Subject: 4.4 kW servo motor to go with our amplifiers

Hello,

We sell servo amplifiers to builders of machine tools and transfer lines. They now ask for the motor from the same source, so we want an AC servo motor made under contract and sold under our name, 6,000 a year.

It must give 4.4 kW at 1500 rpm: 28.4 N m continuously and 71.1 N m at peak, with a top speed of 3000 rpm. Our amplifier runs on 400 V three-phase and gives 16.5 A, or 40.5 A at peak. Belt pulleys pull on the shaft tip with up to 1470 N, together with 490 N along the shaft. The bearings should last 20,000 hours at 1500 rpm under that load.

It replaces motors on existing machines. The face is 180 mm square, with four M12 screws on a 200 mm circle and a pilot of 114.3 mm (0/-0.025), 3.2 high. The shaft end is 35 mm (+0.01/0) over 76 mm, its tip 79 mm ahead of the face, with a 10 x 8 x 60 key and an M12 end thread. Behind the face we have 250 mm, and 155 mm above the shaft's axis without the mating plugs. Fitters lift it by hand, so 26 kg at most.

Our cables end in MIL-DTL-5015 plugs: size 22 with four contacts for power, size 20 with 17 for position. The amplifier expects 131,072 counts a turn over RS-485 and supplies 5 V.

Machines stand in air of up to 40 C, with coolant spray and no fan. We need IP67 except at the shaft opening, which the machine covers. A failed position sensor must be replaceable without taking the rotor out.

We aim at 450 euros ex works. You build motors, so you know the trade. Tools may be paid off over three years, but you have told us that skilled bench hands are scarce.

Regards,
Product management, drives

## Design

**What the shaft and the amplifier ask**

28.4 N m at 1500 rpm is 28.4 × 157 = 4.46 kW, so the rotor shaft can be the output. The design cases are peak torque at 40.5 A, continuous torque in still air at 40 C, and the belt load on the tip. Length is scarce: the motor, its connections and the position sensor share 250 mm behind the face.

**Short coils instead of long end turns**

A distributed winding runs smoothly, but with eight poles each coil spans 47 mm at mid-slot. Its end turns rise about 24 mm and then need some 10 mm for their own thickness. A coil round a single tooth overhangs the core by only 12 mm. The distributed winding would add about 44 mm and take the motor from 226 to 270 mm. It also needs its end turns formed and laced, which costs money and bench hands.

I choose twelve teeth and eight poles, wound by needle: 96 turns of 0.9 mm wire on each tooth, four coils of a phase in parallel, phases in star. The core is 160 mm outside, 97 in the bore and 110 long, from 220 stamped sheets of M400-50A. Rated torque asks a shear of 2 × 28.4 / (π × 0.097² × 0.11) = 17.5 kPa at the bore. I estimate 30.9 N m at 16.5 A and 73.9 N m at 40.5 A with warm magnets.

A coil has 0.76 ohm cold, so a phase has 0.19 ohm and the copper loses 3 × 16.5² × 0.19 = 155 W, more when warm. Aramid paper wraps the coil sides, and PPS mouldings cover the tooth ends. A ring-shaped FR4 board joins the coils. It lies round the rear bearing's hub, so bearing and connections share the same length.

**A rotor that cogs little**

Twelve slots and eight poles cog every 15 degrees. Two identical core halves, pinned 7.5 degrees apart, set one row of magnets against the other. The field in the core is nearly steady, so it can be solid; sintering gives it flats and locating ribs without milling. Sixteen N42SH magnets are glued on and banded with glass tape to 95.6 mm, which leaves 0.7 mm of running clearance. At 3000 rpm a magnet of 67 g pulls outward with about 290 N over 1760 mm², or 0.16 MPa on its glue. Stainless end plates take the balancing holes.

**A frame that leaves the corner screws free**

A square frame would cover the four M12 screws. A cross of 179 mm over its arms, on a barrel of 167, leaves the corners open: from the screw's axis to the nearest bracket wall is about 14 mm, and a head needs 9.

A die-cast frame would need draft. One degree over 154 mm takes 2.7 mm from each side of a 5 mm fin gap and closes it. A cast-iron frame would add about 3.8 kg to a motor that is lifted by hand, and carry the heat less well than aluminium. So the frame is extruded in 6063-T6, sawn, bored and milled.

It is shrunk on the core with 0.25 mm of interference. At 100 C about 0.1 mm remains. That is 43 MPa of hoop stress in the 3.5 mm wall, 1.9 MPa on the core, and over 800 N m of grip at a friction of 0.1. A spring pin in a notch of the core sets its angle.

The brackets are die-cast in A380 and turned where they fit. If a die costs 45,000 euros, three years' motors carry 2.50 euros each, which serves the price better than heavier sand castings with more machining. The frame screws stand 30 degrees off the middle lines, clear of the M12 holes.

**Bearings for the belt**

The bearings stand 144.5 mm apart, and the tip is 99.5 mm ahead of the front one. It carries 1470 × 244 / 144.5 = 2480 N. With 610 N along the shaft, preload included, the equivalent load is about 2.6 kN. A 6209 rated at 33 kN lasts about 22,700 hours at 1500 rpm. The next size down, at about 30 kN, gives 17,000 and fails.

The 6209 is fixed between collar and circlip on the shaft, and between shoulder and cover in the bracket. The rear 6206 slides under a wave washer of 120 N, so the shaft can grow. The C45 shaft bends most at the root of its 35 mm end: 1470 N × 76 mm gives 27 MPa, and peak torque adds 8 MPa of shear. The fillet about doubles the bending, to some 55 MPa; C45 endures over 200.

**Counting 131,072 steps on a shaft that moves**

A glass disc with 2048 lines, interpolated 64 times, gives the count. At a track radius of 19.5 mm a line is 0.060 mm long. With the disc on the motor shaft and the detector on the bracket, a sideways shift of 0.01 mm is an error of over ten counts. The encoder therefore has two preloaded 6802 bearings of its own. Its housing hangs on a slit steel leaf that gives along and across the axis but resists turning.

Its hollow shaft sits on a 1:10 taper under an M4 screw, tightened to 1.5 N m and no more, because the taper swells it under a bearing. An M5 thread in the same bore jacks it off. I estimate 92 to 97 C under the cover, so chips and emitter must be of the 125 C grade. The harness plug is catalogued to 85 C only, so a hotter type is still to be found.

**Getting the leads out dry**

The power receptacle reaches 14 mm below its flange, solder cups included. The frame has only 9.5 mm above the core, so a receptacle on the frame itself would run into the stator. A pedestal of 27 mm lifts it and leaves 13 mm below the cups for the leads. Three 2.5 mm² leads pass through a window in the frame to M4 terminals on the ring board, with slack for lifting the receptacle. Five thin leads run from the position receptacle to a keyed plug.

O-rings seal both spigots and the power receptacle; nitrile gaskets seal the pedestal, encoder cover and position receptacle. Pedestal, power receptacle and cover seat on bare metal, which sets the squeeze and carries the earth.

**Assembly and service**

The varnished stator goes into the hot frame from the rear. Pedestal and receptacle follow, and the phase lugs are screwed on through the open rear end. Then come the rear bracket, the rotor with its front bracket, the encoder and the cover. The encoder seats at any angle: the motor is spun and the offset to its poles is stored.

To change the encoder, take off the cover, pull the plug, undo two leaf screws and the centre screw, and jack it off. The rotor stays in.

**Check against the brief**

- Continuous 28.4 N m, and so 4.4 kW, at 40 C: to be tested. The estimate has 9% in hand at the rated current.
- Peak 71.1 N m: to be tested, with only 4% in hand.
- 3000 rpm: to be tested. Cold back EMF is estimated at 370 V, which leaves little voltage for torque there. How much must be worked out before release, and the buyer asked what is needed.
- Bearing life: met with a front bearing rated at 33 kN, 22,700 hours. Ratings differ between makes, so purchasing must ask for 32 kN or more. Grease life is to be tested.
- Face, pilot and shaft end: met: 180 mm square, M12 on 200, pilot 114.275 to 114.3 and 3.2 high, shaft 35 to 35.01 over 76, tip at 79, key 10 x 8 x 60, end thread M12.
- Length and height: met, 226 of 250 mm behind the face and 139.5 of 155 mm above the axis.
- Mass: met. Stator 9, rotor 7, frame 2.3 and the rest about 3 kg make some 21 kg, specified at 23 kg, of 26 allowed.
- Plugs, 5 V and 131,072 counts: met by design, with 4 and 17 contacts; accuracy is to be tested. RS-485 stays open until the buyer gives the amplifier's protocol and pin assignment.
- IP67: not met yet, for want of sealed receptacles; to be tested once they are chosen. The spigot O-rings have 27% squeeze as drawn, but I estimate 12% at the limits of the fits. The MS3102A receptacles are not of a sealed class; one must be chosen.
- Sensor exchange: met, though the motor must be spun afterwards to store the offset.
- 450 euros: not costed. Needle winding, the extruded frame and the die castings serve it.
- 6,000 a year with few skilled hands: to be tested on a first batch. Winding is by machine, but centring the disc and aligning the detector remain skilled work.

The shrink fit is a trade-off of my own. Enough grip when hot means high stress when cold: 0.25 / 160 × 69,000 = 108 MPa on average, and 134 MPa with the core at its upper limit; the alloy yields at about 170. The wall is 3 mm under its fine grooves, and the stress there must be worked out before release. At the core's lower limit only 0.04 mm remains at 100 C. The bore has no limits in the model yet and needs them for both.

design.py (build123d, millimetres) builds the pieces and their assembly, and ends with product, the parts list, where each made piece names the folder of its shop programs. Its other words: bodies: what moves as one, the first standing still; joins: how the copies of a body hold; joints: a tree, each at 0 in the pose drawn; cables: drawn only; order: each copy with the way it comes from, and how far; show: about six seconds of the product at work; stands: false if it is held, hung or bolted down; mounted: what a wall, door or bench holds; in_place: wound, tied or threaded where it sits; carries: the load of its use; yearly: how many are made in a year; spec: the ratings, loads, sizes and flows of such a product; drives: what moves each axis; tolerances: datums, sizes and fits that matter, by piece. Part 1 of 3:

FILE: design.py
"""AC servo motor, 4.4 kW, 1500 rpm, 400 V: 180 flange, twelve slots, eight poles, 17-bit optical encoder.

Pieces on the axis are built with z along the shaft, rearward, and y up. A name that ends in _AT is a station on the axis, counted from the mounting face.
"""

import math

from build123d import *


# Fits, on the diameter, and casting rules
SEAT_PLAY = 0.02  # bearing seats, H7
JOURNAL_PRESS = 0.01  # journals, k5
SPIGOT_PLAY = 0.07
ROTOR_SHRINK = 0.06
STATOR_SHRINK = 0.25
GLUE = 0.05  # bond line
LEAD = 0.5  # lead-in chamfers
EDGE_BREAK = 0.4  # on the brackets' cut edges that a hand meets
STOCK = 0.5  # on the machined faces of die castings
DRAFT = 1.5
CORE_DRAFT = 3
PITCH = {2: 0.4, 2.5: 0.45, 3: 0.5, 4: 0.7, 5: 0.8, 6: 1, 8: 1.25, 12: 1.75}
CLEAR = {2: 2.2, 2.5: 2.9, 3: 3.4, 4: 4.5, 5: 5.5, 8: 9}
GASKET_T, GASKET_SET, GASKET_W, GASKET_PLAY = 1, 0.8, 3, 0.3  # nitrile of 50 Shore A: free, squeezed, sealing width, room to spread
CORD, CORD_GROOVE_W, CORD_SET = 1.5, 2, 1.2  # O-rings: cord, groove width, cord as squeezed

# Flange and pilot: the servo makers' 180 square face, four M12 on a circle of 200, pilot 114.3 0/-0.025
FLANGE, FLANGE_T, FLANGE_CORNERS, FLANGE_BLEND = 180, 18, 230, 15
AXIS_HEIGHT = FLANGE / 2
MOUNT_CIRCLE, MOUNT_HOLE = 200, 13.5
PILOT_D, PILOT_H = 114.29, 3.2
RELIEF_IN, RELIEF_OUT, RELIEF_DEEP = 127, 158, 0.5
TIE_CIRCLE, TIE_ANGLE = 186, 30  # the four M8 at each end of the frame
TIE_SINK_D, TIE_SINK_H, TIE_SCREW_L, TIE_THREAD = 14.5, 9, 25, 19
SPIGOT_L, SPIGOT_WALL = 5, 4
SPIGOT_GLAND = 1.1  # from the O-ring groove's floor to the frame's register, which the shrunk-in stator widens
FRONT_WALL, HUB_WALL, RIB_T, RIBS = 4, 5, 3.5, 8
FRONT_BOSS_D, FRONT_BOSS_AT, FRONT_RIB_AT = 10, 25, 17
FLANGE_RIM, MOUNT_BOSS_D, TIE_BOSS_D = 4.5, 22, 18  # the flange is cored out from behind

# Frame
FRAME_AT, FRAME_L, FRAME_ACROSS, ARM_W, BARREL_D = 20, 154, 179, 108, 167
FIN_PITCH, FIN_GAP, FIN_GAPS, FIRST_GAP, FIN_TIP_R = 7.5, 5, 12, 48.75, 1
LAND_GROOVE_X, LAND_GROOVE_W = 33, 4.5
REED_R, REED_PITCH = 0.5, 2  # the fine lengthwise ribbing
FRAME_END_AT = FRAME_AT + FRAME_L
FRONT_REGISTER, RAW_BORE = 158, 156
WINDOW_W, WINDOW_FROM, WINDOW_TO, WINDOW_R = 21, 145, 168, 5  # for the phase leads
EARTH_AT, EARTH_THREAD, PEDESTAL_THREAD = 127.5, 5.5, 6.5
LUG_D, LUG_T, LUG_L, LUG_BARREL, LUG_ANGLE = 8.5, 0.8, 11.8, (4, 4.8), 35  # ring lugs, and the lie of the earth's
GUIDE_AT, GUIDE_PIN, KEY_NOTCH = 139, (3, 12), (3.6, 2.7)  # under the pedestal, a pin in the notch steers the stator as it goes in

# Bearings (bore, outside, width, land of the inner ring) and what holds them
FRONT_BEARING = (45, 85, 19, 57.6)  # 6209
REAR_BEARING = (30, 62, 16, 40.3)  # 6206
SMALL_BEARING = (15, 24, 5, 17.9)  # 6802
FRONT_BEARING_AT, REAR_BEARING_AT = 11, 157
COLLAR_AT = FRONT_BEARING_AT + FRONT_BEARING[2]  # the shaft's collar and the bracket's shoulder, behind the front bearing
HUB_END_AT, ABUTMENT_BORE = COLLAR_AT + 3, 78
COVER_AT, COVER_D, COVER_T, COVER_RECESS_D = -2, 109.5, 9, 110.6  # 1 behind the shaft's shoulder, clear of a hub that seats there
RECESS_AT = COVER_AT + COVER_T + 0.3  # the cover stays off it, and so clamps the outer ring on the bracket's shoulder
COVER_SCREW_CIRCLE, COVER_SINK_D, COVER_SINK_H = 96, 9.6, 5.5
RETAINER_SCREW_L, RETAINER_THREAD = 16, 13.5
POCKET_IN, POCKET_OUT, POCKET_DEEP, POCKET_FROM, POCKET_TO = 83, 104, 5, 3, 36
COVER_STEP_D, COVER_STEP_H, SEAL_SEAT_D, SEAL_SEAT_H, COVER_BORE, COVER_FLOOR = 75, 2.5, 62, 7.5, 47, 2.5
REAR_WAVE, SMALL_WAVE = (61.6, 52.3, 0.7, 2.8), (23.6, 19.6, 0.3, 2)  # wave washers: outside, bore, sheet, height as fitted
CLIP_T, CLIP_LUG, CLIP_B, CLIP_HOLE, CLIP_WIDE, CLIP_GAP = 1.75, 6.7, 4.7, 2.5, 5, 5.6  # DIN 471, 45
CLIP_GROOVE_D, CLIP_GROOVE_W = 42.5, 1.85

# Shaft: end 35 +0.01/0 with a JIS B 1301 key 10 x 8 and an M12 end thread
TIP_AT, SHOULDER_AT, SHAFT_D, SHOULDER_D, SHOULDER_R = -79, -3, 35, 44.9, 1.2
KEY_W, KEY_H, KEY_L, KEYWAY_DEEP, KEY_ANGLE = 10, 8, 60, 5, 45
END_THREAD, END_SINK_D = 25, 12.6
COLLAR_D, ROTOR_SEAT_D, ABUTMENT_D, STUB_D = 55, 48, 37, 20
RELIEF_W, RELIEF_CUT = 2, 0.3  # grinding reliefs
TAPER_AT, TAPER_D, TAPER_L, TAPER = 181, 11, 10, 0.1  # 1:10
TAPER_THREAD, TAPER_SINK_D = 10.5, 5.5

# Stator
STATOR_AT, STATOR_D, STATOR_BORE, SHEET_T, SHEETS, TEETH = 38, 160, 97, 0.5, 220, 12
STACK = SHEETS * SHEET_T
TOOTH_W, SLOT_MOUTH, SLOT_IN, SLOT_OUT, SLOT_R = 14, 3.5, 50.5, 70, 0.5
PEG_CIRCLE, PEG_HOLE, PEG_L, WELD_NOTCH_D, WELDS = 149, 3.1, 3, 3, 6
HALF_SLOT = 180 / TEETH
LINER_T, LINER_R, LINER_CUFF, LINER_FLAP, WEDGE_LAP, WEDGE_PLAY = 0.25, 0.5, 2, 4.7, 4, 0.1
SADDLE_H, INNER_CHEEK, OUTER_CHEEK = 2.2, (21, 1.6, 8.5), (31, 2.6, 13)  # cheeks: width, thickness, height
NEEDLE_GAP, COIL_CLEAR, COIL_PLAY, WIRE_D, COIL_LEAD_X, COIL_LEAD_Y = 3.2, 0.75, 0.1, 0.9, 6, 55
RING_BOARD_AT = STATOR_AT + STACK + OUTER_CHEEK[2]
RING_BOARD_D, RING_BOARD_BORE, BOARD_T, COIL_HOLE = 142, 78, 1.6, 1.2  # it reaches in to the rear hub, and so shuts the leads off from the rotor
TERMINAL_R, TERMINAL_ANGLES, PHASE_D = 62, (15, -15, 165), 2.6  # U, V and W: over slots and between the rear bracket's ribs
TERMINAL_FLANGE, TERMINAL_SHANK, TERMINAL_HOLE = (8, 1), (5.6, 4), 5.8
TERMINAL_AT = RING_BOARD_AT + BOARD_T + TERMINAL_FLANGE[1]

# Rotor
CORE_FLATS, CORE_RIB_D, POLES, SKEW, PLATE_T = 82, 90, 8, 7.5, 3.42
CORE_L, CORE_PIN, CORE_PIN_CIRCLE = STACK / 2, (4, 16), 66
MAGNET_W, MAGNET_T, MAGNET_EDGE, MAGNET_PLAY, BAND_T = 32, 6.5, 2.2, 0.2, 0.3
ROTOR_D = CORE_FLATS + 2 * MAGNET_T
COLLAR_END_AT = STATOR_AT - PLATE_T

# Rear bracket
BRACKET_BARREL_D, BRACKET_ARM_W, BRACKET_BLEND = 170, 110, 2
REAR_T, REAR_LUG_T, REAR_LUG, REAR_LUG_R, REAR_DRAFT, REAR_SCREW_L = 5, 12, (17, 20), 7, 2, 30
REAR_WALL, PAD_D, PAD_H = 4, 142, 0.4  # the raised seat of the encoder cover
REAR_HOLE_D, REAR_BOSS_D, REAR_BOSS_H, REAR_RIB_H = 22, 9, 6, 4.5
REGISTER_D, REGISTER_H, REGISTER_WALL, POST_D = 84.6, 4, 3, 8  # pilot of the encoder cover and posts of the mount
REAR_FACE_AT = FRAME_END_AT + REAR_T
LOCK_WASHER = {8: (8.1, 14.8, 2), 4: (4.1, 7.6, 0.9)}  # DIN 127 B

# Pedestal and receptacles: MIL-DTL-5015 box receptacles (flange, hole spacing, thread, height, back shell, back length)
POWER_AT, SIGNAL_AT = 149, 204
POWER_SHELL = (41.3, 31.75, 34.9, 23, 31.75, 9)  # size 22, 1 3/8-18 UNEF
SIGNAL_SHELL = (38.1, 29.4, 31.75, 21.5, 28.6, 8)  # size 20, 1 1/4-18 UNEF
SHELL_FLANGE_T, SHELL_WALL, SHELL_PITCH, INSERT_TOP, CUP_L = 3, 1.6, 25.4 / 18, 7, 5
SHELL_PLAY = 0.6  # of the back shell in its hole
POWER_PIN_D, POWER_PIN_PITCH, POWER_PIN_SUNK, SIGNAL_PIN_D, SIGNAL_PIN_SUNK = 3.6, 11, 2.5, 1.6, 5
COLLAR_H, COLLAR_L = 0.5, 3  # collars that hold the insert in its shell and each contact in the insert
PEDESTAL_FRONT, PEDESTAL_BACK, PEDESTAL_W, PEDESTAL_TOP, PEDESTAL_H, SKIRT_H, PEDESTAL_R = 31, 24, 52, 42, 27, 9, 4
PEDESTAL_WALL, PEDESTAL_ROOF, PILLAR_D = 4.5, 4, 7.5
CORNER_CORE, CORNER_CORE_D, CORNER_CORE_DEEP = (19.5, 20.8), 3.8, 11  # blind holes that thin the rear corners
PEDESTAL_LIP, RECESS_R = 1.2, 6.5  # the lip round the gasket seats on bare metal: it earths the pedestal and sets the squeeze
PEDESTAL_GASKET_T, PEDESTAL_GASKET_SET = 2, 1.5  # free and squeezed: thick, since it seals on the land as extruded
POWER_RING_BORE = 32  # the O-ring lies sunk, so that the receptacle's flange and its screws bear on metal
PEDESTAL_Y = FRAME_ACROSS / 2
POWER_Y = PEDESTAL_Y + PEDESTAL_H
RATING_PLATE, RATING_AT, VOLTAGE_LABEL, LABEL_T = (36, 26), 68, (28, 12), 0.2

# Encoder cover
CAP_AT, REAR_END_AT = REAR_FACE_AT + GASKET_SET, 226
CAP_L = REAR_END_AT - CAP_AT
CAP_D, CAP_FIN_D, CAP_FIN_T, CAP_FIN_STEP, CAP_FIN_FROM, CAP_DRAFT, CAP_EDGE_R = 91, 100, 3.2, 10, 40, 1, 2
CAP_BOSS_W, CAP_BOSS_Y = 42, 65.5
CAP_BORE, CAP_WALL, CAP_ROOF, CAP_CROWN, SIGNAL_THREAD = 85.4, 3, 6, 11, 5
CAP_SEAT_D, CAP_SEAT_W = 102, 63  # the sealing face, sunk between the lugs
CAP_FLANGE_T, CAP_LUG_D, CAP_SCREW_CIRCLE, CAP_THREAD = 5, 11.5, 110, 7.5
SIGNAL_Y = CAP_BOSS_Y + GASKET_SET

# Encoder
MOUNT_AT = REAR_FACE_AT + REGISTER_H
LEAF_T, LEAF_PLATE, LEAF_BORE, LEAF_EAR_R, POST_THREAD = 0.3, (50, 65), 34, 37.5, 5.5
LEAF_ARM_W, LEAF_SLIT_W, LEAF_SLITS, LEAF_R = 1.5, 1.5, (40, 50), 3
HOUSING_AT, HOUSING_D, HOUSING_T, HOUSING_SKIRT, HOUSING_WALL = 197, 63, 4, 9.5, 2.5
HOUSING_L = HOUSING_AT - MOUNT_AT - LEAF_T
HOUSING_HUB_D, HOUSING_LIP_D, HOUSING_BOSS_D, HOUSING_SCREW_R, LEAF_THREAD = 30, 21.5, 7, 27, 6.5
SPINDLE_AT, SPINDLE_END_AT, DISC_SEAT_D, JACK_D = TAPER_AT + 1, HOUSING_AT + 5, 22, 5  # the M4 centre screw passes through an M5 thread, which jacks the encoder off its taper
DISC_AT, DISC_D, DISC_BORE, DISC_T, TRACK_R = HOUSING_AT + 2.2, 46, 12, 1, 19.5  # 0
HOLDER_H, HOLDER_WALL, HOLDER_LAP, HOLDER_PLAY, HOLDER_BOSS_D, BRIDGE_W, BRIDGE_T = 10, 1.5, 1.6, 0.3, 5.6, 7, 4.5
MAIN_BOARD_AT = HOUSING_AT + HOLDER_H
MAIN_BOARD_D, MAIN_BOARD_BORE, MAIN_SCREW_HOLE = 62.8, 9, 2.7
SENSOR_T, SENSOR_IN, SENSOR_OUT, SENSOR_HALF, SENSOR_SCREW_ANGLE = 0.8, 13, 30.5, 43, 34
HEADER_R, HEADER_ANGLE, HEADER_PITCH, HEADER_PINS, HEADER_HOLE, HEADER_POCKET = 26.5, 17.5, 1.27, 6, 0.65, (8, 1.5)
LED_D, LED_FLANGE, LED_L, LED_PITCH, LED_HOLE = 3, (3.8, 1), 5.2, 2.54, 0.9
SOCKET_Y, SOCKET_PITCH, SOCKET_PINS, SOCKET_HOLE, SOCKET, PLUG_H, PLUG_GRIP, HARNESS_D = 17, 2, 5, 0.75, (11.9, 4.5, 6), 8, 0.04, 1.1  # JST PH


def polar(r, angle):
    return (r * math.cos(math.radians(angle)), r * math.sin(math.radians(angle)))


def circle_of(d, count, start):
    return [polar(d / 2, start + 360 * k / count) for k in range(count)]


def square_of(side):
    return [(sx * side / 2, sy * side / 2) for sx, sy in ((1, 1), (-1, 1), (-1, -1), (1, -1))]


def spun(point, angle):
    return polar(math.hypot(*point), math.degrees(math.atan2(point[1], point[0])) + angle)


def lean(length, angle):
    return length * math.tan(math.radians(angle))


MOUNT_HOLES = circle_of(MOUNT_CIRCLE, 4, 45)
TIE_HOLES = circle_of(TIE_CIRCLE, 4, TIE_ANGLE)
COVER_HOLES = circle_of(COVER_SCREW_CIRCLE, 4, 45)
CAP_HOLES = circle_of(CAP_SCREW_CIRCLE, 4, 45)
POST_HOLES = circle_of(2 * LEAF_EAR_R, 2, 90)
LEAF_HOLES = circle_of(2 * HOUSING_SCREW_R, 2, 0)
HOLDER_HOLES = circle_of(2 * HOUSING_SCREW_R, 3, 90)
SENSOR_HOLES = [polar(HOUSING_SCREW_R, 270 + side * SENSOR_SCREW_ANGLE) for side in (-1, 1)]
TOOTH_ANGLES = [2 * HALF_SLOT * k for k in range(TEETH)]  # from the top
COIL_HOLES = [spun((side * COIL_LEAD_X, COIL_LEAD_Y), a) for a in TOOTH_ANGLES for side in (-1, 1)]
PHASE_HOLES = [polar(TERMINAL_R, a) for a in TERMINAL_ANGLES]
HEADER_HOLES = [spun(((k - (HEADER_PINS - 1) / 2) * HEADER_PITCH, -HEADER_R), HEADER_ANGLE) for k in range(HEADER_PINS)]
LED_HOLES = [(side * LED_PITCH / 2, -TRACK_R) for side in (-1, 1)]
SOCKET_HOLES = [((k - (SOCKET_PINS - 1) / 2) * SOCKET_PITCH, SOCKET_Y) for k in range(SOCKET_PINS)]
POWER_PINS = square_of(POWER_PIN_PITCH)
SIGNAL_PINS = circle_of(18, 11, 0) + circle_of(9, 5, 0) + [(0, 0)]
POWER_CONTACT, SIGNAL_CONTACT = dict(zip("BADC", POWER_PINS)), dict(zip("FEDCBALKJHG", SIGNAL_PINS))  # on the mating face the letters run clockwise from the key


def section(points, rounds=()):
    """A half section of (radius, z) corners, to be revolved about z; rounds: (corner, radius)."""
    with BuildSketch(Plane.XZ) as half:
        with BuildLine():
            Polyline(*points, close=True)
        make_face()
        for corner, radius in rounds:
            fillet(half.vertices().sort_by_distance((*corner, 0))[0], radius)
    return half.sketch


def drill_depth(d, thread):
    """Depth of the full tap drill under a blind thread."""
    return thread + 1.5 * PITCH[d] + 0.1


def tap_drill(d):
    return round(d - PITCH[d] + 0.001, 2 if d < 3 else 1)


def tapped(d, thread):
    """A blind tapped hole that goes down from z = 0."""
    core, deep = tap_drill(d) / 2, drill_depth(d, thread)
    with BuildPart() as hole:
        revolve(section([(0, 0), (d / 2, 0), (d / 2, -thread), (core, -thread), (core, -deep), (0, -deep - lean(core, 31))]), Axis.Z)
    return hole.part


def spigot_line(bore, face, way):
    """A bracket's spigot with its O-ring groove, from the joint face to its end."""
    r, floor, land = (bore - SPIGOT_PLAY) / 2, bore / 2 - SPIGOT_GLAND, (SPIGOT_L - CORD_GROOVE_W) / 2
    steps = [(r, 0), (r, land), (floor, land), (floor, SPIGOT_L - land), (r, SPIGOT_L - land), (r, SPIGOT_L - LEAD), (r - LEAD, SPIGOT_L)]
    return [(x, face + way * z) for x, z in steps]


# ---------------------------------------------------------------- housing


def frame_profile():
    """The extruded section: a barrel in a cross, with fins at the sides and a screw rail in each arm."""
    edge, arm, barrel = FRAME_ACROSS / 2, ARM_W / 2, BARREL_D / 2
    both = lambda points: points + [(-x, -y) for x, y in points]
    four = lambda points: both(points + [(-x, y) for x, y in points])
    with BuildSketch() as profile:
        Circle(barrel)
        Rectangle(ARM_W, FRAME_ACROSS)
        Rectangle(FRAME_ACROSS, ARM_W)
        for k in range(FIN_GAPS):
            y = FIRST_GAP - k * FIN_PITCH
            with Locations(*both([(-edge - 5, y)])):
                SlotCenterToCenter(2 * (edge + 5 - math.sqrt((barrel + FIN_GAP / 2) ** 2 - y**2)), FIN_GAP, mode=Mode.SUBTRACT)
        root = math.sqrt((barrel + LAND_GROOVE_W / 2) ** 2 - LAND_GROOVE_X**2)
        with Locations(*four([(LAND_GROOVE_X, edge)])):
            SlotCenterToCenter(2 * (edge - root), LAND_GROOVE_W, rotation=90, mode=Mode.SUBTRACT)
        fillet([v for v in profile.vertices() if max(abs(v.X), abs(v.Y)) > edge - 0.01], FIN_TIP_R)
        strips = [(arm - 2.5 - k * REED_PITCH, edge) for k in range(8)]
        walls = [(arm, edge - 2.5 - k * REED_PITCH) for k in range(11)]
        corners = [polar(barrel, 45 + k * math.degrees(REED_PITCH / barrel)) for k in range(-2, 3)]
        ledges = [(y, x) for x, y in walls]
        rails = [(edge, arm - 3.5 - k * FIN_PITCH / 2) for k in range(4)]
        with Locations(*four(strips + walls + ledges + corners), *both(rails)):
            Circle(REED_R, mode=Mode.SUBTRACT)
        Circle(RAW_BORE / 2, mode=Mode.SUBTRACT)
    return profile.sketch


# The bore from the rear: lead-in for stator and O-ring, stator seat, shoulder, front register
FRAME_BORE = [(STATOR_D / 2 + LEAD, FRAME_L), (STATOR_D / 2, FRAME_L - 1.2), (STATOR_D / 2, STATOR_AT - FRAME_AT), (FRONT_REGISTER / 2, STATOR_AT - FRAME_AT), (FRONT_REGISTER / 2, 1.2), (FRONT_REGISTER / 2 + LEAD, 0)]
PEDESTAL_TAPS = [(x, POWER_AT - FRAME_AT + z) for x, z in square_of(POWER_SHELL[1])]


def make_frame():
    land = Plane(origin=(0, FRAME_ACROSS / 2, 0), x_dir=(-1, 0, 0), z_dir=(0, 1, 0))  # its y runs along the axis
    with BuildPart() as frame:
        extrude(frame_profile(), FRAME_L)
        revolve(section([(0, FRAME_L), *FRAME_BORE, (0, 0)]), Axis.Z, mode=Mode.SUBTRACT)
        with Locations(*[Location((x, y, 0), (180, 0, 0)) for x, y in TIE_HOLES], *[(x, y, FRAME_L) for x, y in TIE_HOLES]):
            add(tapped(8, TIE_THREAD), mode=Mode.SUBTRACT)
        with BuildSketch(land):
            with Locations((0, (WINDOW_FROM + WINDOW_TO) / 2 - FRAME_AT)):
                RectangleRounded(WINDOW_W, WINDOW_TO - WINDOW_FROM, WINDOW_R)
        extrude(amount=-15, mode=Mode.SUBTRACT)
        with Locations(*[land * Pos(x, y) for x, y in PEDESTAL_TAPS]):
            add(tapped(3, PEDESTAL_THREAD), mode=Mode.SUBTRACT)
        with Locations(land * Pos(0, EARTH_AT - FRAME_AT)):
            add(tapped(4, EARTH_THREAD), mode=Mode.SUBTRACT)
        with Locations(land * Pos(0, GUIDE_AT - FRAME_AT)):
            Hole(GUIDE_PIN[0] / 2, (FRAME_ACROSS - STATOR_D) / 2 + 1)
    return frame.part


def cross(across):
    """The brackets' outline where they meet the frame."""
    with BuildSketch() as outline:
        Circle(BRACKET_BARREL_D / 2)
        Rectangle(BRACKET_ARM_W, across)
        Rectangle(across, BRACKET_ARM_W)
        fillet(outline.vertices(), BRACKET_BLEND)
    return outline.sketch


def flange_outline():
    with BuildSketch() as outline:
        Rectangle(FLANGE, FLANGE)
        Circle(FLANGE_CORNERS / 2, mode=Mode.INTERSECT)
        fillet(outline.vertices(), FLANGE_BLEND)
    return outline.sketch


def faces_at(part, z):
    """The flat faces at that height, the widest last."""
    return part.faces().filter_by(Plane.XY).filter_by_position(Axis.Z, z - 0.01, z + 0.01).sort_by(lambda face: face.outer_wire().length)


def flange_pockets():
    """Behind the flange, between its rim, the spigot and the bosses of the holes."""
    (tie_x, tie_y), (corner, _), rim, deep = TIE_HOLES[0], MOUNT_HOLES[0], FLANGE / 2 - FLANGE_RIM, FRONT_REGISTER / 2 - 20
    below, above = (spun((deep, side * RIB_T * 0.7), TIE_ANGLE) for side in (-1, 1))
    with BuildSketch() as quarter:
        Polygon((deep, RIB_T / 2), (rim, RIB_T / 2), (rim, tie_y), (tie_x, tie_y - 2), below, align=None)
        Polygon((RIB_T / 2, deep), above, (tie_x - 3, tie_y + 0.5), (corner - 2.5, corner - 1), (corner, corner), (corner, rim), (RIB_T / 2, rim), align=None)
        Polygon((tie_x + 2, tie_y), (rim, tie_y), (rim, corner), (corner + 2.5, corner), align=None)
        Circle(FRONT_REGISTER / 2 + 0.9, mode=Mode.SUBTRACT)
        with Locations(TIE_HOLES[0]):
            Circle(TIE_BOSS_D / 2, mode=Mode.SUBTRACT)
        with Locations(MOUNT_HOLES[0]):
            Circle(MOUNT_BOSS_D / 2, mode=Mode.SUBTRACT)
        fillet(quarter.vertices(), 1.5)
    with BuildSketch() as pockets:
        with PolarLocations(0, 4):
            add(quarter.sketch)
    return pockets.sketch


def front_bracket_casting():
    bore, hub, ring = FRONT_BEARING[1] / 2 - STOCK, FRONT_BEARING[1] / 2 + HUB_WALL, FRONT_REGISTER / 2 - SPIGOT_WALL
    recess, back, rim, end = COVER_RECESS_D / 2 - STOCK, FRAME_AT + STOCK, FRAME_AT + SPIGOT_L + STOCK, HUB_END_AT + STOCK
    step, floor = RECESS_AT + FRONT_WALL, RELIEF_DEEP + FRONT_WALL
    with BuildPart() as pockets:
        extrude(Plane.XY.offset(back) * flange_pockets(), floor - back, taper=CORE_DRAFT)
        fillet(pockets.edges().group_by(Axis.Z)[0], 0.6)
    with BuildPart() as casting:
        extrude(Plane.XY.offset(-STOCK) * flange_outline(), FRAME_AT + 2 * STOCK, taper=DRAFT)
        with BuildSketch(Plane.XY.offset(back)):  # the corners stand back from the frame's joint face
            Rectangle(FLANGE + 10, FLANGE + 10)
            add(cross(FLANGE + 20), mode=Mode.SUBTRACT)
        extrude(amount=FLANGE_T - back, taper=15, mode=Mode.SUBTRACT)
        revolve(section([(0, -PILOT_H - STOCK), (PILOT_D / 2 + STOCK, -PILOT_H - STOCK), (PILOT_D / 2 + STOCK + 0.2, -STOCK), (FRONT_REGISTER / 2 + STOCK + 0.2, -STOCK), (FRONT_REGISTER / 2 + STOCK + 0.2, back), (FRONT_REGISTER / 2 + STOCK, rim), (hub + 1, rim), (hub, end), (0, end)]), Axis.Z)
        room = [(hub, end), (hub + lean(end - step, CORE_DRAFT), step), (recess + 4, step), (recess + 7, floor), (ring - lean(rim - floor, CORE_DRAFT), floor), (ring, rim), (ring, end)]
        revolve(section(room, [(corner, 2) for corner in room[1:5]]), Axis.Z, mode=Mode.SUBTRACT)
        with BuildSketch(Plane.XY.offset(floor - 1)):
            with PolarLocations((hub + ring) / 2, RIBS):
                Rectangle(ring - hub + 3, RIB_T + 1)
        extrude(amount=FRONT_RIB_AT - floor + 1, taper=CORE_DRAFT)
        with BuildSketch(Plane.XY.offset(step - 1)):
            with Locations(*COVER_HOLES):
                Circle(FRONT_BOSS_D / 2 + lean(FRONT_BOSS_AT - step, CORE_DRAFT))
        extrude(amount=FRONT_BOSS_AT - step + 1, taper=CORE_DRAFT)
        revolve(section([(0, -PILOT_H - STOCK), (recess, -PILOT_H - STOCK), (recess - 0.4, RECESS_AT - STOCK), (bore, RECESS_AT - STOCK), (bore - 0.6, COLLAR_AT - STOCK),
                         (ABUTMENT_BORE / 2 - STOCK, COLLAR_AT - STOCK), (ABUTMENT_BORE / 2 - STOCK - 0.2, end), (0, end)]), Axis.Z, mode=Mode.SUBTRACT)
        revolve(section([(RELIEF_IN / 2 - 0.3, -STOCK), (RELIEF_OUT / 2 + 0.3, -STOCK), (RELIEF_OUT / 2 - 0.3, RELIEF_DEEP), (RELIEF_IN / 2 + 0.3, RELIEF_DEEP)]), Axis.Z, mode=Mode.SUBTRACT)
        add(pockets.part, mode=Mode.SUBTRACT)
    return casting.part


# Turned faces of the front bracket: flange face and pilot; cover recess, bearing seat and shoulder; joint face, spigot and hub end
FRONT_SEAT_R = (FRONT_BEARING[1] + SEAT_PLAY) / 2
FRONT_FACE = [(FLANGE_CORNERS / 2 + 1, 0), (PILOT_D / 2, 0), (PILOT_D / 2, LEAD - PILOT_H), (PILOT_D / 2 - LEAD, -PILOT_H)]
FRONT_BORE = [(COVER_RECESS_D / 2 + 0.3, -PILOT_H), (COVER_RECESS_D / 2, 0.3 - PILOT_H), (COVER_RECESS_D / 2, RECESS_AT), (FRONT_SEAT_R + LEAD, RECESS_AT), (FRONT_SEAT_R, RECESS_AT + LEAD), (FRONT_SEAT_R, COLLAR_AT), (ABUTMENT_BORE / 2, COLLAR_AT), (ABUTMENT_BORE / 2, HUB_END_AT)]
FRONT_BACK = [(FLANGE_CORNERS / 2 + 1, FRAME_AT), *spigot_line(FRONT_REGISTER, FRAME_AT, 1), (65, FRAME_AT + SPIGOT_L), (65, HUB_END_AT)]


def make_front_bracket():
    with BuildPart() as bracket:
        add(front_bracket_casting())
        revolve(section(FRONT_FACE + FRONT_BORE + FRONT_BACK[::-1]), Axis.Z, mode=Mode.INTERSECT)
        with Locations(*MOUNT_HOLES):
            Hole(MOUNT_HOLE / 2)
        with Locations(*[Location((x, y, RECESS_AT), (180, 0, 0)) for x, y in COVER_HOLES]):
            add(tapped(5, RETAINER_THREAD), mode=Mode.SUBTRACT)
        with Locations(*[Location((x, y, 0), (180, 0, 0)) for x, y in TIE_HOLES]):
            CounterBoreHole(CLEAR[8] / 2, TIE_SINK_D / 2, TIE_SINK_H)
        face = faces_at(bracket, 0)[-1]
        mouths = face.inner_wires().sort_by(SortBy.LENGTH)[:len(MOUNT_HOLES + TIE_HOLES)]
        chamfer(face.outer_wire().edges() + mouths.edges(), EDGE_BREAK)
    return bracket.part


COVER_L = FRONT_BEARING_AT - COVER_AT


def bearing_cover_casting():
    back, end, spigot, floor = COVER_T + STOCK, COVER_L + STOCK, FRONT_BEARING[1] / 2 + STOCK, SEAL_SEAT_H + COVER_FLOOR
    outline = [(COVER_STEP_D / 2 + 0.3, 0), (COVER_D / 2 - lean(back, DRAFT), 0), (COVER_D / 2, back), (spigot + 0.2, back), (spigot, end), (ABUTMENT_BORE / 2, end), (ABUTMENT_BORE / 2 - 0.4, floor), (COVER_BORE / 2 - STOCK - 0.2, floor), (COVER_BORE / 2 - STOCK, SEAL_SEAT_H), (SEAL_SEAT_D / 2 - 0.4, SEAL_SEAT_H), (SEAL_SEAT_D / 2, COVER_STEP_H), (COVER_STEP_D / 2, COVER_STEP_H)]
    with BuildPart() as casting:
        revolve(section(outline, [(outline[k], 0.8) for k in (0, 1, 3, 6, 9, 10, 11)]), Axis.Z)
        with BuildSketch() as pockets:
            for quarter in range(0, 360, 90):
                for start, stop in ((POCKET_FROM, POCKET_TO), (-POCKET_TO, -POCKET_FROM)):
                    with BuildLine():
                        Polyline(polar(COVER_BORE / 2, quarter + start), polar(COVER_D, quarter + start), polar(COVER_D, quarter + stop), polar(COVER_BORE / 2, quarter + stop), close=True)
                    make_face()
            Circle(POCKET_OUT / 2, mode=Mode.INTERSECT)
            Circle(POCKET_IN / 2, mode=Mode.SUBTRACT)
            fillet(pockets.vertices(), 2)
        extrude(pockets.sketch, POCKET_DEEP, dir=(0, 0, 1), taper=5, mode=Mode.SUBTRACT)
        with BuildSketch():
            with Locations(*COVER_HOLES):
                Circle(COVER_SINK_D / 2 + lean(COVER_SINK_H, CORE_DRAFT))
        extrude(amount=COVER_SINK_H, taper=CORE_DRAFT, mode=Mode.SUBTRACT)
        fillet([e for e in casting.edges() if min(abs(e.center().Z - z) for z in (POCKET_DEEP, COVER_SINK_H)) < 0.01 and e.bounding_box().size.Z < 0.01], 0.5)
    return casting.part


COVER_SPIGOT_R = (FRONT_BEARING[1] - SPIGOT_PLAY) / 2
COVER_BACK = [(COVER_D / 2 + 1, COVER_T), (COVER_SPIGOT_R, COVER_T), (COVER_SPIGOT_R, COVER_L - LEAD), (COVER_SPIGOT_R - LEAD, COVER_L)]


def make_bearing_cover():
    with BuildPart() as cover:
        add(bearing_cover_casting())
        revolve(section([(COVER_BORE / 2, -1), (COVER_D / 2 + 1, -1), *COVER_BACK, (COVER_BORE / 2, COVER_L)]), Axis.Z, mode=Mode.INTERSECT)
        with Locations(*COVER_HOLES):
            Hole(CLEAR[5] / 2)
    return cover.part


REAR_HUB_END = REAR_BEARING_AT - FRAME_END_AT
REAR_FLOOR = REAR_HUB_END + REAR_BEARING[2] + REAR_WAVE[3]


def rear_lug():
    """What stays standing round a screw, where it lies within the bracket's outline."""
    with BuildSketch() as lug:
        with Locations((FLANGE / 2, BRACKET_ARM_W / 2)):
            RectangleRounded(2 * REAR_LUG[1], 2 * REAR_LUG[0], REAR_LUG_R)
    return lug.sketch


def rear_bracket_casting():
    bore, hub, ring = REAR_BEARING[1] / 2 - STOCK, REAR_BEARING[1] / 2 + HUB_WALL, STATOR_D / 2 - SPIGOT_WALL
    back, floor, rim, end, top = REAR_T + STOCK, REAR_T - REAR_WALL, -SPIGOT_L - STOCK, REAR_HUB_END - STOCK, REAR_T + REGISTER_H + STOCK
    register, sunk = REGISTER_D / 2, REAR_T - PAD_H
    with BuildPart() as casting:
        extrude(Plane.XY.offset(-STOCK) * cross(FLANGE), REAR_LUG_T + 2 * STOCK, taper=REAR_DRAFT)
        with BuildSketch(Plane.XY.offset(sunk)):  # all but a lug at each screw is sunk to the plate
            Rectangle(FLANGE + 10, FLANGE + 10)
            with PolarLocations(0, 4):
                add(rear_lug(), mode=Mode.SUBTRACT)
        extrude(amount=REAR_LUG_T, taper=-CORE_DRAFT, mode=Mode.SUBTRACT)
        revolve(section([(0, sunk), (PAD_D / 2, sunk), (PAD_D / 2 - PAD_H - STOCK, back), (0, back)]), Axis.Z)  # the cover's seat; its flank is cast at 45 degrees, so that facing leaves no square edge
        revolve(section([(0, 0), (STATOR_D / 2 + STOCK + 0.2, 0), (STATOR_D / 2 + STOCK, rim), (hub + 1, rim), (hub, end), (0, end)]), Axis.Z)
        room = [(hub, end), (hub + lean(floor - end, CORE_DRAFT), floor), (ring - lean(floor - rim, 5), floor), (ring, rim), (ring, end)]
        revolve(section(room, [(corner, 2) for corner in room[1:3]]), Axis.Z, mode=Mode.SUBTRACT)
        with BuildSketch(Plane.XY.offset(floor + 1)):
            with PolarLocations((hub + ring) / 2, RIBS):
                Rectangle(ring - hub + 3, RIB_T + 0.5)
        extrude(amount=-1 - REAR_RIB_H, taper=5)
        with BuildSketch(Plane.XY.offset(floor + 1)):
            with Locations(*CAP_HOLES):
                Circle(REAR_BOSS_D / 2 + 0.5)
        extrude(amount=-floor - 1 - REAR_BOSS_H, taper=5)
        revolve(section([(register - REGISTER_WALL - 0.4, back), (register + STOCK + 0.2, back), (register + STOCK, top - 1.5), (register - REGISTER_WALL, top - 1.5)]), Axis.Z)
        with BuildSketch(Plane.XY.offset(back)):
            with Locations(*POST_HOLES):
                Circle(POST_D / 2 + 0.3)
        extrude(amount=top - back, taper=5)
        revolve(section([(0, end), (bore, end), (bore - 0.6, REAR_FLOOR - STOCK), (REAR_HOLE_D / 2 - STOCK, REAR_FLOOR - STOCK), (REAR_HOLE_D / 2 - STOCK - 0.3, back), (0, back)]), Axis.Z, mode=Mode.SUBTRACT)
    return casting.part


# Machined faces of the rear bracket: joint face, spigot and hub end; bearing seat and shaft hole; lugs, gasket seat, register and posts
REAR_SEAT_R, REAR_REACH = (REAR_BEARING[1] + SEAT_PLAY) / 2, math.hypot(FLANGE, ARM_W) / 2 + 2
REAR_INSIDE = [(REAR_REACH, 0), *spigot_line(STATOR_D, 0, -1), (66, -SPIGOT_L), (66, REAR_HUB_END)]
REAR_SEAT = [(REAR_SEAT_R + LEAD, REAR_HUB_END), (REAR_SEAT_R, REAR_HUB_END + LEAD), (REAR_SEAT_R, REAR_FLOOR), (REAR_HOLE_D / 2, REAR_FLOOR), (REAR_HOLE_D / 2, REAR_T + REGISTER_H)]
REAR_OUTSIDE = [(REAR_REACH, REAR_LUG_T), (PAD_D / 2 + 1, REAR_LUG_T), (PAD_D / 2 + 1, REAR_T), (REGISTER_D / 2, REAR_T), (REGISTER_D / 2, REAR_T + REGISTER_H)]


def make_rear_bracket():
    with BuildPart() as bracket:
        add(rear_bracket_casting())
        revolve(section(REAR_INSIDE + REAR_SEAT + REAR_OUTSIDE[::-1]), Axis.Z, mode=Mode.INTERSECT)
        with Locations(*TIE_HOLES):
            Hole(CLEAR[8] / 2)
        with Locations(*[(x, y, REAR_T) for x, y in CAP_HOLES]):
            add(tapped(4, CAP_THREAD), mode=Mode.SUBTRACT)
        with Locations(*[(x, y, REAR_T + REGISTER_H) for x, y in POST_HOLES]):
            add(tapped(3, POST_THREAD), mode=Mode.SUBTRACT)
        chamfer(faces_at(bracket, 0)[-1].outer_wire().edges(), EDGE_BREAK)
        chamfer([edge for lug in faces_at(bracket, REAR_LUG_T) for edge in lug.outer_wire().edges()], EDGE_BREAK)
    return bracket.part


# The pedestal stands on z = 0 with the receptacle's axis as z, and x toward the rear
PEDESTAL_L, PEDESTAL_MID = PEDESTAL_FRONT + PEDESTAL_BACK, (PEDESTAL_BACK - PEDESTAL_FRONT) / 2
SKIRT_IN = lean(SKIRT_H, 2)
PEDESTAL_SLOPE = math.degrees(math.atan2((PEDESTAL_W - PEDESTAL_TOP) / 2 - SKIRT_IN, PEDESTAL_H - SKIRT_H))


def pedestal_form(wall, top):
    """Skirt and pyramid, thinner all round by wall, up to the height top."""
    share, r = (top - SKIRT_H) / (PEDESTAL_H - SKIRT_H), max(PEDESTAL_R - wall, 2)
    between = lambda low, high: low + (high - low) * share
    with BuildPart() as form:
        for z, mid, length, width in ((-STOCK, PEDESTAL_MID, PEDESTAL_L, PEDESTAL_W), (SKIRT_H, PEDESTAL_MID, PEDESTAL_L - 2 * SKIRT_IN, PEDESTAL_W - 2 * SKIRT_IN),
                                      (top, between(PEDESTAL_MID, 0), between(PEDESTAL_L - 2 * SKIRT_IN, PEDESTAL_TOP), between(PEDESTAL_W - 2 * SKIRT_IN, PEDESTAL_TOP))):
            more = 0.6 if wall and z < 0 else 0  # the core takes more draft
            with BuildSketch(Plane.XY.offset(z)):
                with Locations((mid, 0)):
                    RectangleRounded(length - 2 * wall + more, width - 2 * wall + more, r)
        loft(ruled=True)
    return form.part


POWER_HOLE_D, POWER_RING_SEAT_D = POWER_SHELL[4] + SHELL_PLAY, POWER_RING_BORE + 2 * CORD_GROOVE_W


def pedestal_pillars(width):
    """A pillar round each screw carries its load and shuts its hole off from the leads."""
    reach = 16
    with BuildSketch() as pillars:
        for x, y in square_of(POWER_SHELL[1]):
            wide = reach if x > 0 else 0
            with Locations((x + wide / 2, y + math.copysign(reach / 2, y))):
                RectangleRounded(width + wide, width + reach, width / 2 - 0.25)
    return pillars.sketch


def pedestal_recess(stock=0.0):
    """The gasket's room inside the lip."""
    with BuildSketch() as recess:
        with Locations((PEDESTAL_MID, 0)):
            RectangleRounded(PEDESTAL_L - 2 * (PEDESTAL_LIP + stock), PEDESTAL_W - 2 * (PEDESTAL_LIP + stock), RECESS_R - stock)
    return recess.sketch


def pedestal_casting():
    roof, hole = PEDESTAL_H - PEDESTAL_ROOF, POWER_HOLE_D / 2 - STOCK
    with BuildPart() as room:
        add(pedestal_form(PEDESTAL_WALL, roof))
        extrude(Plane.XY.offset(-STOCK) * pedestal_pillars(PILLAR_D), roof + 1, taper=-2, mode=Mode.SUBTRACT)
    with BuildPart() as casting:
        add(pedestal_form(0, PEDESTAL_H + STOCK))
        add(room.part, mode=Mode.SUBTRACT)
        with BuildSketch(Plane.XY.offset(PEDESTAL_H + STOCK)):
            Circle(hole + 0.2)
        extrude(amount=-PEDESTAL_ROOF - STOCK, taper=5, mode=Mode.SUBTRACT)
        with BuildSketch(Plane.XY.offset(-STOCK)):
            with Locations(*[(CORNER_CORE[0], side * CORNER_CORE[1]) for side in (-1, 1)]):
                Circle(CORNER_CORE_D / 2)
        extrude(amount=CORNER_CORE_DEEP, taper=CORE_DRAFT, mode=Mode.SUBTRACT)
        extrude(Plane.XY.offset(-STOCK) * pedestal_recess(STOCK), PEDESTAL_GASKET_SET, taper=8, mode=Mode.SUBTRACT)  # cast in, so that the cutter stays in the dense skin
    return casting.part


def make_pedestal():
    with BuildPart() as pedestal:
        add(pedestal_casting())
        split(bisect_by=Plane.XY)
        split(bisect_by=Plane.XY.offset(PEDESTAL_H), keep=Keep.BOTTOM)
        extrude(pedestal_recess(), PEDESTAL_GASKET_SET, mode=Mode.SUBTRACT)
        with Locations(*square_of(POWER_SHELL[1])):
            Hole(CLEAR[3] / 2)
        with Locations((0, 0, PEDESTAL_H)):
            CounterBoreHole(POWER_HOLE_D / 2, POWER_RING_SEAT_D / 2, CORD_SET, PEDESTAL_ROOF + 0.5)
    return pedestal.part


def pedestal_gasket_outline():
    """A band under the wall, with an eye under each pillar; narrow, so that a quarter of the screws' force closes it."""
    inset, pillars = PEDESTAL_LIP + GASKET_PLAY, pedestal_pillars(CLEAR[3] + 2 * GASKET_W + 0.2)
    with BuildSketch() as opening:
        with Locations((PEDESTAL_MID, 0)):
            RectangleRounded(PEDESTAL_L - 2 * (inset + GASKET_W), PEDESTAL_W - 2 * (inset + GASKET_W), RECESS_R - GASKET_W)
        add(pillars, mode=Mode.SUBTRACT)
    with BuildSketch() as outline:
        with Locations((PEDESTAL_MID, 0)):
            RectangleRounded(PEDESTAL_L - 2 * inset, PEDESTAL_W - 2 * inset, RECESS_R)
        add(opening.sketch, mode=Mode.SUBTRACT)
        with Locations(*square_of(POWER_SHELL[1])):
            Circle(CLEAR[3] / 2, mode=Mode.SUBTRACT)
    return outline.sketch


def make_pedestal_gasket():
    with BuildPart() as gasket:
        extrude(pedestal_gasket_outline(), PEDESTAL_GASKET_T)
    return gasket.part


def keyhole(d, width, top, r, crown, lugs=False):
    """The encoder cover's outline: a circle with the receptacle's box on it; r rounds the box's foot, crown its top."""
    with BuildSketch() as outline:
        Circle(d / 2)
        Rectangle(width, top, align=(Align.CENTER, Align.MIN))
        if lugs:
            with PolarLocations(CAP_SCREW_CIRCLE / 2 - 4, 4, 45):
                SlotCenterToCenter(8, CAP_LUG_D)
        fillet([v for v in outline.vertices() if abs(v.Y) > 1 and abs(math.hypot(v.X, v.Y) - d / 2) < 0.01], r)
        fillet(outline.vertices().group_by(Axis.Y)[-1], crown)
    return outline.sketch


CAP_FIN_ANGLES = [90 + a for a in range(CAP_FIN_FROM, 360 - CAP_FIN_FROM + 1, CAP_FIN_STEP)]
SIGNAL_TAPS = [(x, SIGNAL_AT - CAP_AT + z) for x, z in square_of(SIGNAL_SHELL[1])]
CAP_HOLE_D, CAP_HOLE_DEEP, CAP_BASE = SIGNAL_SHELL[4] + SHELL_PLAY, CAP_ROOF + 4, GASKET_SET + STOCK


def cover_room(more=0.0):
    """The inside of the encoder cover at its mouth, larger all round by more. The round crown leaves metal under the receptacle's blind holes."""
    return keyhole(CAP_BORE + 2 * more, CAP_BOSS_W - 2 * CAP_WALL + 2 * more, CAP_BOSS_Y - CAP_ROOF + 1 + more, 2.2, CAP_CROWN + more)


def cover_side_core():
    """The slide that casts the receptacle's hole, so that the cutter stays in the dense skin."""
    with BuildPart() as core:
        with BuildSketch(Plane(origin=(0, CAP_BOSS_Y - CAP_HOLE_DEEP, SIGNAL_AT - CAP_AT), z_dir=(0, 1, 0))):
            Circle(CAP_HOLE_D / 2 - STOCK - lean(CAP_HOLE_DEEP, DRAFT))
        extrude(amount=CAP_BOSS_Y, taper=-DRAFT)
    return core.part


def encoder_cover_casting():
    top, base = CAP_BOSS_Y + STOCK + lean(CAP_L, CAP_DRAFT), Plane.XY.offset(-CAP_BASE)
    with BuildPart() as room:
        extrude(base * cover_room(), CAP_L + CAP_BASE - CAP_WALL, taper=DRAFT)
        fillet(room.edges().group_by(Axis.Z)[-1], 0.8)
    with BuildPart() as casting:
        extrude(base * keyhole(CAP_D, CAP_BOSS_W, top, 3, 3), CAP_L + CAP_BASE, taper=CAP_DRAFT)
        fillet(casting.edges().group_by(Axis.Z)[-1], CAP_EDGE_R)
        with BuildSketch(Plane.XY.offset(CAP_FLANGE_T - 1)):
            with Locations(*[Location(polar(CAP_FIN_D / 2 - 3.6, a), a) for a in CAP_FIN_ANGLES]):
                RectangleRounded(7, CAP_FIN_T, 1.2)
        extrude(amount=CAP_L - CAP_FLANGE_T + 1 - CAP_EDGE_R - 0.5, taper=CAP_DRAFT)
        extrude(base * keyhole(CAP_FIN_D + 1, CAP_BOSS_W + 4, top + 0.4, 2, 2, lugs=True), CAP_FLANGE_T + CAP_BASE, taper=CORE_DRAFT)
        add([room.part, cover_side_core()], mode=Mode.SUBTRACT)
    return casting.part


def make_encoder_cover():
    """z = 0 is the sealing face; the four lugs stand proud of it and set the gasket's squeeze."""
    pad = Plane(origin=(0, CAP_BOSS_Y, 0), x_dir=(-1, 0, 0), z_dir=(0, 1, 0))
    with BuildPart() as cover:
        add(encoder_cover_casting())
        split(bisect_by=Plane.XY.offset(-GASKET_SET))
        split(bisect_by=pad, keep=Keep.BOTTOM)
        with BuildSketch():
            Circle(CAP_SEAT_D / 2)
            Rectangle(CAP_SEAT_W, CAP_SEAT_D, align=(Align.CENTER, Align.MIN))
        extrude(amount=-GASKET_SET, mode=Mode.SUBTRACT)
        with Locations(*CAP_HOLES):
            Hole(CLEAR[4] / 2)
        with Locations(pad * Pos(0, SIGNAL_AT - CAP_AT)):
            Hole(CAP_HOLE_D / 2, CAP_HOLE_DEEP)
        with Locations(*[pad * Pos(x, y) for x, y in SIGNAL_TAPS]):
            add(tapped(3, SIGNAL_THREAD), mode=Mode.SUBTRACT)
    return cover.part


def cover_gasket_outline():
    inside, outside = cover_room(GASKET_PLAY), cover_room(GASKET_PLAY + GASKET_W)
    with BuildSketch() as outline:
        add(outside)
        add(inside, mode=Mode.SUBTRACT)
    return outline.sketch


def make_cover_gasket():
    with BuildPart() as gasket:
        extrude(cover_gasket_outline(), GASKET_T)
    return gasket.part


def make_rating_plate():
    with BuildPart() as plate:
        with BuildSketch():
            RectangleRounded(*RATING_PLATE, 1.5)
        extrude(amount=LABEL_T)
    return plate.part


def make_voltage_label():
    with BuildPart() as label:
        with BuildSketch():
            SlotOverall(*VOLTAGE_LABEL)
        extrude(amount=LABEL_T)
    return label.part


# ---------------------------------------------------------------- stator


def slot_corners(inset=0.0):
    """One side of the slot that lies about +y: under the tooth's tip, at the tooth's root, and the middle of the yoke."""
    on_tooth = lambda across, along: spun((-across, along), -HALF_SLOT)
    return [on_tooth(TOOTH_W / 2 + inset, SLOT_IN + inset), on_tooth(TOOTH_W / 2 + inset, SLOT_OUT - inset), (0, (SLOT_OUT - inset) / math.cos(math.radians(HALF_SLOT)))]


def slot_outline():
    """The slot's punch as corners, from inside the bore round to inside the bore."""
    tip, root, middle = slot_corners()
    side = [(SLOT_MOUTH / 2, STATOR_BORE / 2 - 2), (SLOT_MOUTH / 2, tip[1] + lean(tip[0] - SLOT_MOUTH / 2, HALF_SLOT)), tip, root]
    return side + [middle] + [(-x, y) for x, y in side[::-1]]


WELD_NOTCHES = circle_of(STATOR_D, WELDS, 0)  # these and the key notch lie behind teeth, where the yoke is deep
PEG_HOLES = [spun((0, PEG_CIRCLE / 2), a) for a in TOOTH_ANGLES]

def make_lamination():
    with BuildSketch() as slot:
        with BuildLine():
            Polyline(*slot_outline(), close=True)
        make_face()
        fillet([v for v in slot.vertices() if abs(v.X) > SLOT_MOUTH], SLOT_R)
    with BuildPart() as sheet:
        with BuildSketch():
            Circle((STATOR_D + STATOR_SHRINK) / 2)
            Circle(STATOR_BORE / 2, mode=Mode.SUBTRACT)
            with PolarLocations(0, TEETH, HALF_SLOT):
                add(slot.sketch, mode=Mode.SUBTRACT)
            with Locations(*PEG_HOLES):
                Circle(PEG_HOLE / 2, mode=Mode.SUBTRACT)
            with Locations(*WELD_NOTCHES):
                Circle(WELD_NOTCH_D / 2, mode=Mode.SUBTRACT)
            with Locations((0, STATOR_D / 2)):
                Rectangle(KEY_NOTCH[0], 2 * KEY_NOTCH[1], mode=Mode.SUBTRACT)
        extrude(amount=SHEET_T)
    return sheet.part


def liner_line(inset):
    """The liner's corners at that distance from the slot's wall, from one flap's edge to the other's."""
    side = [spun((-TOOTH_W / 2 - LINER_FLAP, SLOT_IN + inset), -HALF_SLOT), *slot_corners(inset)]
    return side + [(-x, y) for x, y in side[-2::-1]]


def liner_profile():
    outside, inside = liner_line(0), liner_line(LINER_T)
    with BuildSketch() as profile:
        with BuildLine():
            FilletPolyline(*outside, radius=LINER_R + LINER_T)
            FilletPolyline(*inside, radius=LINER_R)
            Line(outside[0], inside[0])
            Line(outside[-1], inside[-1])
        make_face()
    return profile.sketch


def make_slot_liner():
    with BuildPart() as liner:
        extrude(liner_profile(), STACK + 2 * LINER_CUFF, dir=(0, 0, 1))
    return liner.part


def wedge_line(inset):
    """The wedge's corners at that distance from its face toward the coils, from one wing's edge to the other's."""
    half, top = (NEEDLE_GAP - WEDGE_PLAY) / 2 - inset, slot_corners(LINER_T)[2][1] - lean(NEEDLE_GAP / 2, HALF_SLOT) - WEDGE_PLAY - inset
    wing = spun((WEDGE_LAP - TOOTH_W / 2 - LINER_FLAP, SLOT_IN + 2 * LINER_T - inset), -HALF_SLOT)
    side = [wing, (half, wing[1] + lean(wing[0] - half, HALF_SLOT)), (half, top)]
    return side + [(-x, y) for x, y in side[::-1]]


def make_slot_wedge():
    """A hat of folded paper, pushed up the needle's lane: its legs part the two phases, and its wings lap the liner's flaps, so that each coil is wrapped all round."""
    outside, inside = wedge_line(0), wedge_line(LINER_T)
    with BuildPart() as wedge:
        with BuildSketch():
            with BuildLine():
                Polyline(*outside, *inside[::-1], close=True)
            make_face()
        extrude(amount=STACK + 2 * LINER_CUFF, dir=(0, 0, 1))
    return wedge.part


CHEEK_IN, CHEEK_OUT, FOOT_W, FOOT_T, LIP_H = SLOT_IN - 0.05, SLOT_OUT + 0.05, 8, 1.6, 1.6


def make_tooth_insulator():
    """Sits on the end of the tooth that lies along +y: a saddle between two cheeks, a foot with a peg, and a lip round the connection board."""
    with BuildPart() as insulator:
        with BuildSketch():
            with Locations((0, (CHEEK_IN + CHEEK_OUT) / 2)):
                Rectangle(TOOTH_W - 0.1, CHEEK_OUT - CHEEK_IN + 1)
        extrude(amount=SADDLE_H, taper=1)
        fillet([e for e in insulator.edges().group_by(Axis.Z)[-1] if abs(e.center().X) > 1], 1.8)
        for y, (width, thick, high) in ((CHEEK_IN - INNER_CHEEK[1] / 2, INNER_CHEEK), (CHEEK_OUT + OUTER_CHEEK[1] / 2, OUTER_CHEEK)):
            with BuildSketch():
                with Locations((0, y)):
                    RectangleRounded(width, thick, 0.6)
            extrude(amount=high, taper=0.7)
        with BuildSketch(Plane.XY.offset(OUTER_CHEEK[2])):
            with Locations((0, RING_BOARD_D / 2 + 0.8)):
                Rectangle(FOOT_W, 1.3)
        extrude(amount=LIP_H, taper=5)
        with BuildSketch():
            with Locations((0, PEG_CIRCLE / 2 - 0.5)):
                RectangleRounded(FOOT_W, 6, 1)
        extrude(amount=FOOT_T, taper=1)
        with BuildSketch():
            with Locations((0, PEG_CIRCLE / 2)):
                Circle(PEG_HOLE / 2 - 0.05)
        extrude(amount=-PEG_L, taper=2)
    return insulator.part


def make_coil():
    """96 turns of 0.9 wire, needle-wound to 46% copper, on the tooth that lies along +y, as one solid, with both leads; z = 0 is the stack's front."""
    inner, outer, hole_w, hole_l = SLOT_IN + COIL_CLEAR, SLOT_OUT - LINER_T - 2 * COIL_PLAY, TOOTH_W + 2 * (LINER_T + COIL_PLAY), STACK + 2 * SADDLE_H
    across = lambda y: Plane(origin=(0, y, STACK / 2), x_dir=(-1, 0, 0), z_dir=(0, 1, 0))
    with BuildPart() as coil:
        for y in (inner, outer):
            build = lean(y, HALF_SLOT) - NEEDLE_GAP / 2 / math.cos(math.radians(HALF_SLOT)) - hole_w / 2
            with BuildSketch(across(y)):
                RectangleRounded(hole_w + 2 * build, hole_l + 2 * build, build + 1)
        loft()
        with BuildSketch(across(inner)):
            RectangleRounded(hole_w, hole_l, 0.2)
        extrude(amount=outer - inner, mode=Mode.SUBTRACT)
        with BuildSketch(Plane.XY.offset(STACK + SADDLE_H + 3)):
            with Locations((-COIL_LEAD_X, COIL_LEAD_Y), (COIL_LEAD_X, COIL_LEAD_Y)):
                Circle(WIRE_D / 2)
        extrude(amount=OUTER_CHEEK[2] - SADDLE_H - 3 + BOARD_T + 0.8)
    return coil.part


def make_connection_board():
    with BuildPart() as board:
        with BuildSketch():
            Circle(RING_BOARD_D / 2)
            Circle(RING_BOARD_BORE / 2, mode=Mode.SUBTRACT)
        extrude(amount=BOARD_T)
        with Locations(*COIL_HOLES):
            Hole(COIL_HOLE / 2)
        with Locations(*PHASE_HOLES):
            Hole(TERMINAL_HOLE / 2)
    return board.part


# ---------------------------------------------------------------- rotor

FRONT_JOURNAL_R, REAR_JOURNAL_R, SEAT_R = (FRONT_BEARING[0] + JOURNAL_PRESS) / 2, (REAR_BEARING[0] + JOURNAL_PRESS) / 2, (ROTOR_SEAT_D + ROTOR_SHRINK) / 2
SEAT_END_AT, JOURNAL_END_AT, SHAFT_END_AT = STATOR_AT + STACK + PLATE_T + 1, REAR_BEARING_AT + REAR_BEARING[2] + 1, TAPER_AT + TAPER_L
TAPER_END_R = (TAPER_D - TAPER * TAPER_L) / 2
# The shaft's outline from each end to the collar, and its grooves (floor diameter, from, width)
SHAFT_FRONT = [(SHAFT_D / 2 - 1, TIP_AT), (SHAFT_D / 2, TIP_AT + 1), (SHAFT_D / 2, SHOULDER_AT), (SHOULDER_D / 2 - LEAD, SHOULDER_AT), (SHOULDER_D / 2, SHOULDER_AT + LEAD),
               (SHOULDER_D / 2, FRONT_BEARING_AT - 1), (FRONT_JOURNAL_R, FRONT_BEARING_AT - 1), (FRONT_JOURNAL_R, COLLAR_AT), (COLLAR_D / 2 - LEAD, COLLAR_AT), (COLLAR_D / 2, COLLAR_AT + LEAD)]
SHAFT_REAR = [(TAPER_END_R - 0.3, SHAFT_END_AT), (TAPER_END_R + 0.3 * TAPER / 2, SHAFT_END_AT - 0.3), (TAPER_D / 2, TAPER_AT), (STUB_D / 2 - LEAD, TAPER_AT), (STUB_D / 2, TAPER_AT - LEAD),
              (STUB_D / 2, JOURNAL_END_AT), (REAR_JOURNAL_R - LEAD, JOURNAL_END_AT), (REAR_JOURNAL_R, JOURNAL_END_AT - 1), (REAR_JOURNAL_R, REAR_BEARING_AT),
              (ABUTMENT_D / 2, REAR_BEARING_AT), (ABUTMENT_D / 2, SEAT_END_AT), (SEAT_R - LEAD, SEAT_END_AT), (SEAT_R, SEAT_END_AT - 1), (SEAT_R, COLLAR_END_AT), (COLLAR_D / 2, COLLAR_END_AT)]
SHAFT_GROOVES = [(CLIP_GROOVE_D, FRONT_BEARING_AT - CLIP_GROOVE_W, CLIP_GROOVE_W), (FRONT_BEARING[0] - 2 * RELIEF_CUT, COLLAR_AT - RELIEF_W, RELIEF_W),
                 (ROTOR_SEAT_D - 2 * RELIEF_CUT, COLLAR_END_AT, RELIEF_W), (REAR_BEARING[0] - 2 * RELIEF_CUT, REAR_BEARING_AT, RELIEF_W)]


def make_shaft():
    keyway = Plane(origin=(0, SHAFT_D / 2 - KEYWAY_DEEP, TIP_AT), x_dir=(0, 0, 1), z_dir=(0, 1, 0))
    with BuildPart() as shaft:
        revolve(section([(0, TIP_AT), *SHAFT_FRONT, *SHAFT_REAR[::-1], (0, SHAFT_END_AT)], [(SHAFT_FRONT[2], SHOULDER_R)]), Axis.Z)
        for d, z, width in SHAFT_GROOVES:
            revolve(section([(d / 2, z), (COLLAR_D, z), (COLLAR_D, z + width), (d / 2, z + width)]), Axis.Z, mode=Mode.SUBTRACT)
        with Locations(Location((0, 0, TIP_AT), (180, 0, 0))):
            add(tapped(12, END_THREAD), mode=Mode.SUBTRACT)
            CounterSinkHole(4, END_SINK_D / 2, 8, 60)
        with Locations((0, 0, SHAFT_END_AT)):
            add(tapped(4, TAPER_THREAD), mode=Mode.SUBTRACT)
            CounterSinkHole(1, TAPER_SINK_D / 2, 4, 60)
        with BuildSketch(keyway):
            SlotOverall(2 * KEY_L, KEY_W)
        extrude(amount=KEY_H, mode=Mode.SUBTRACT)
    return shaft.part


def make_key():
    with BuildPart() as key:
        with BuildSketch():
            SlotOverall(2 * KEY_L, KEY_W + 0.02)
            split(bisect_by=Plane.YZ)
        extrude(amount=KEY_H)
        chamfer(key.edges().group_by(Axis.Z)[-1], 0.4)
    return key.part


CORE_PIN_HOLES, CORE_PIN_DEEP = circle_of(CORE_PIN_CIRCLE, 2, SKEW / 2), CORE_PIN[1] / 2 + 0.5
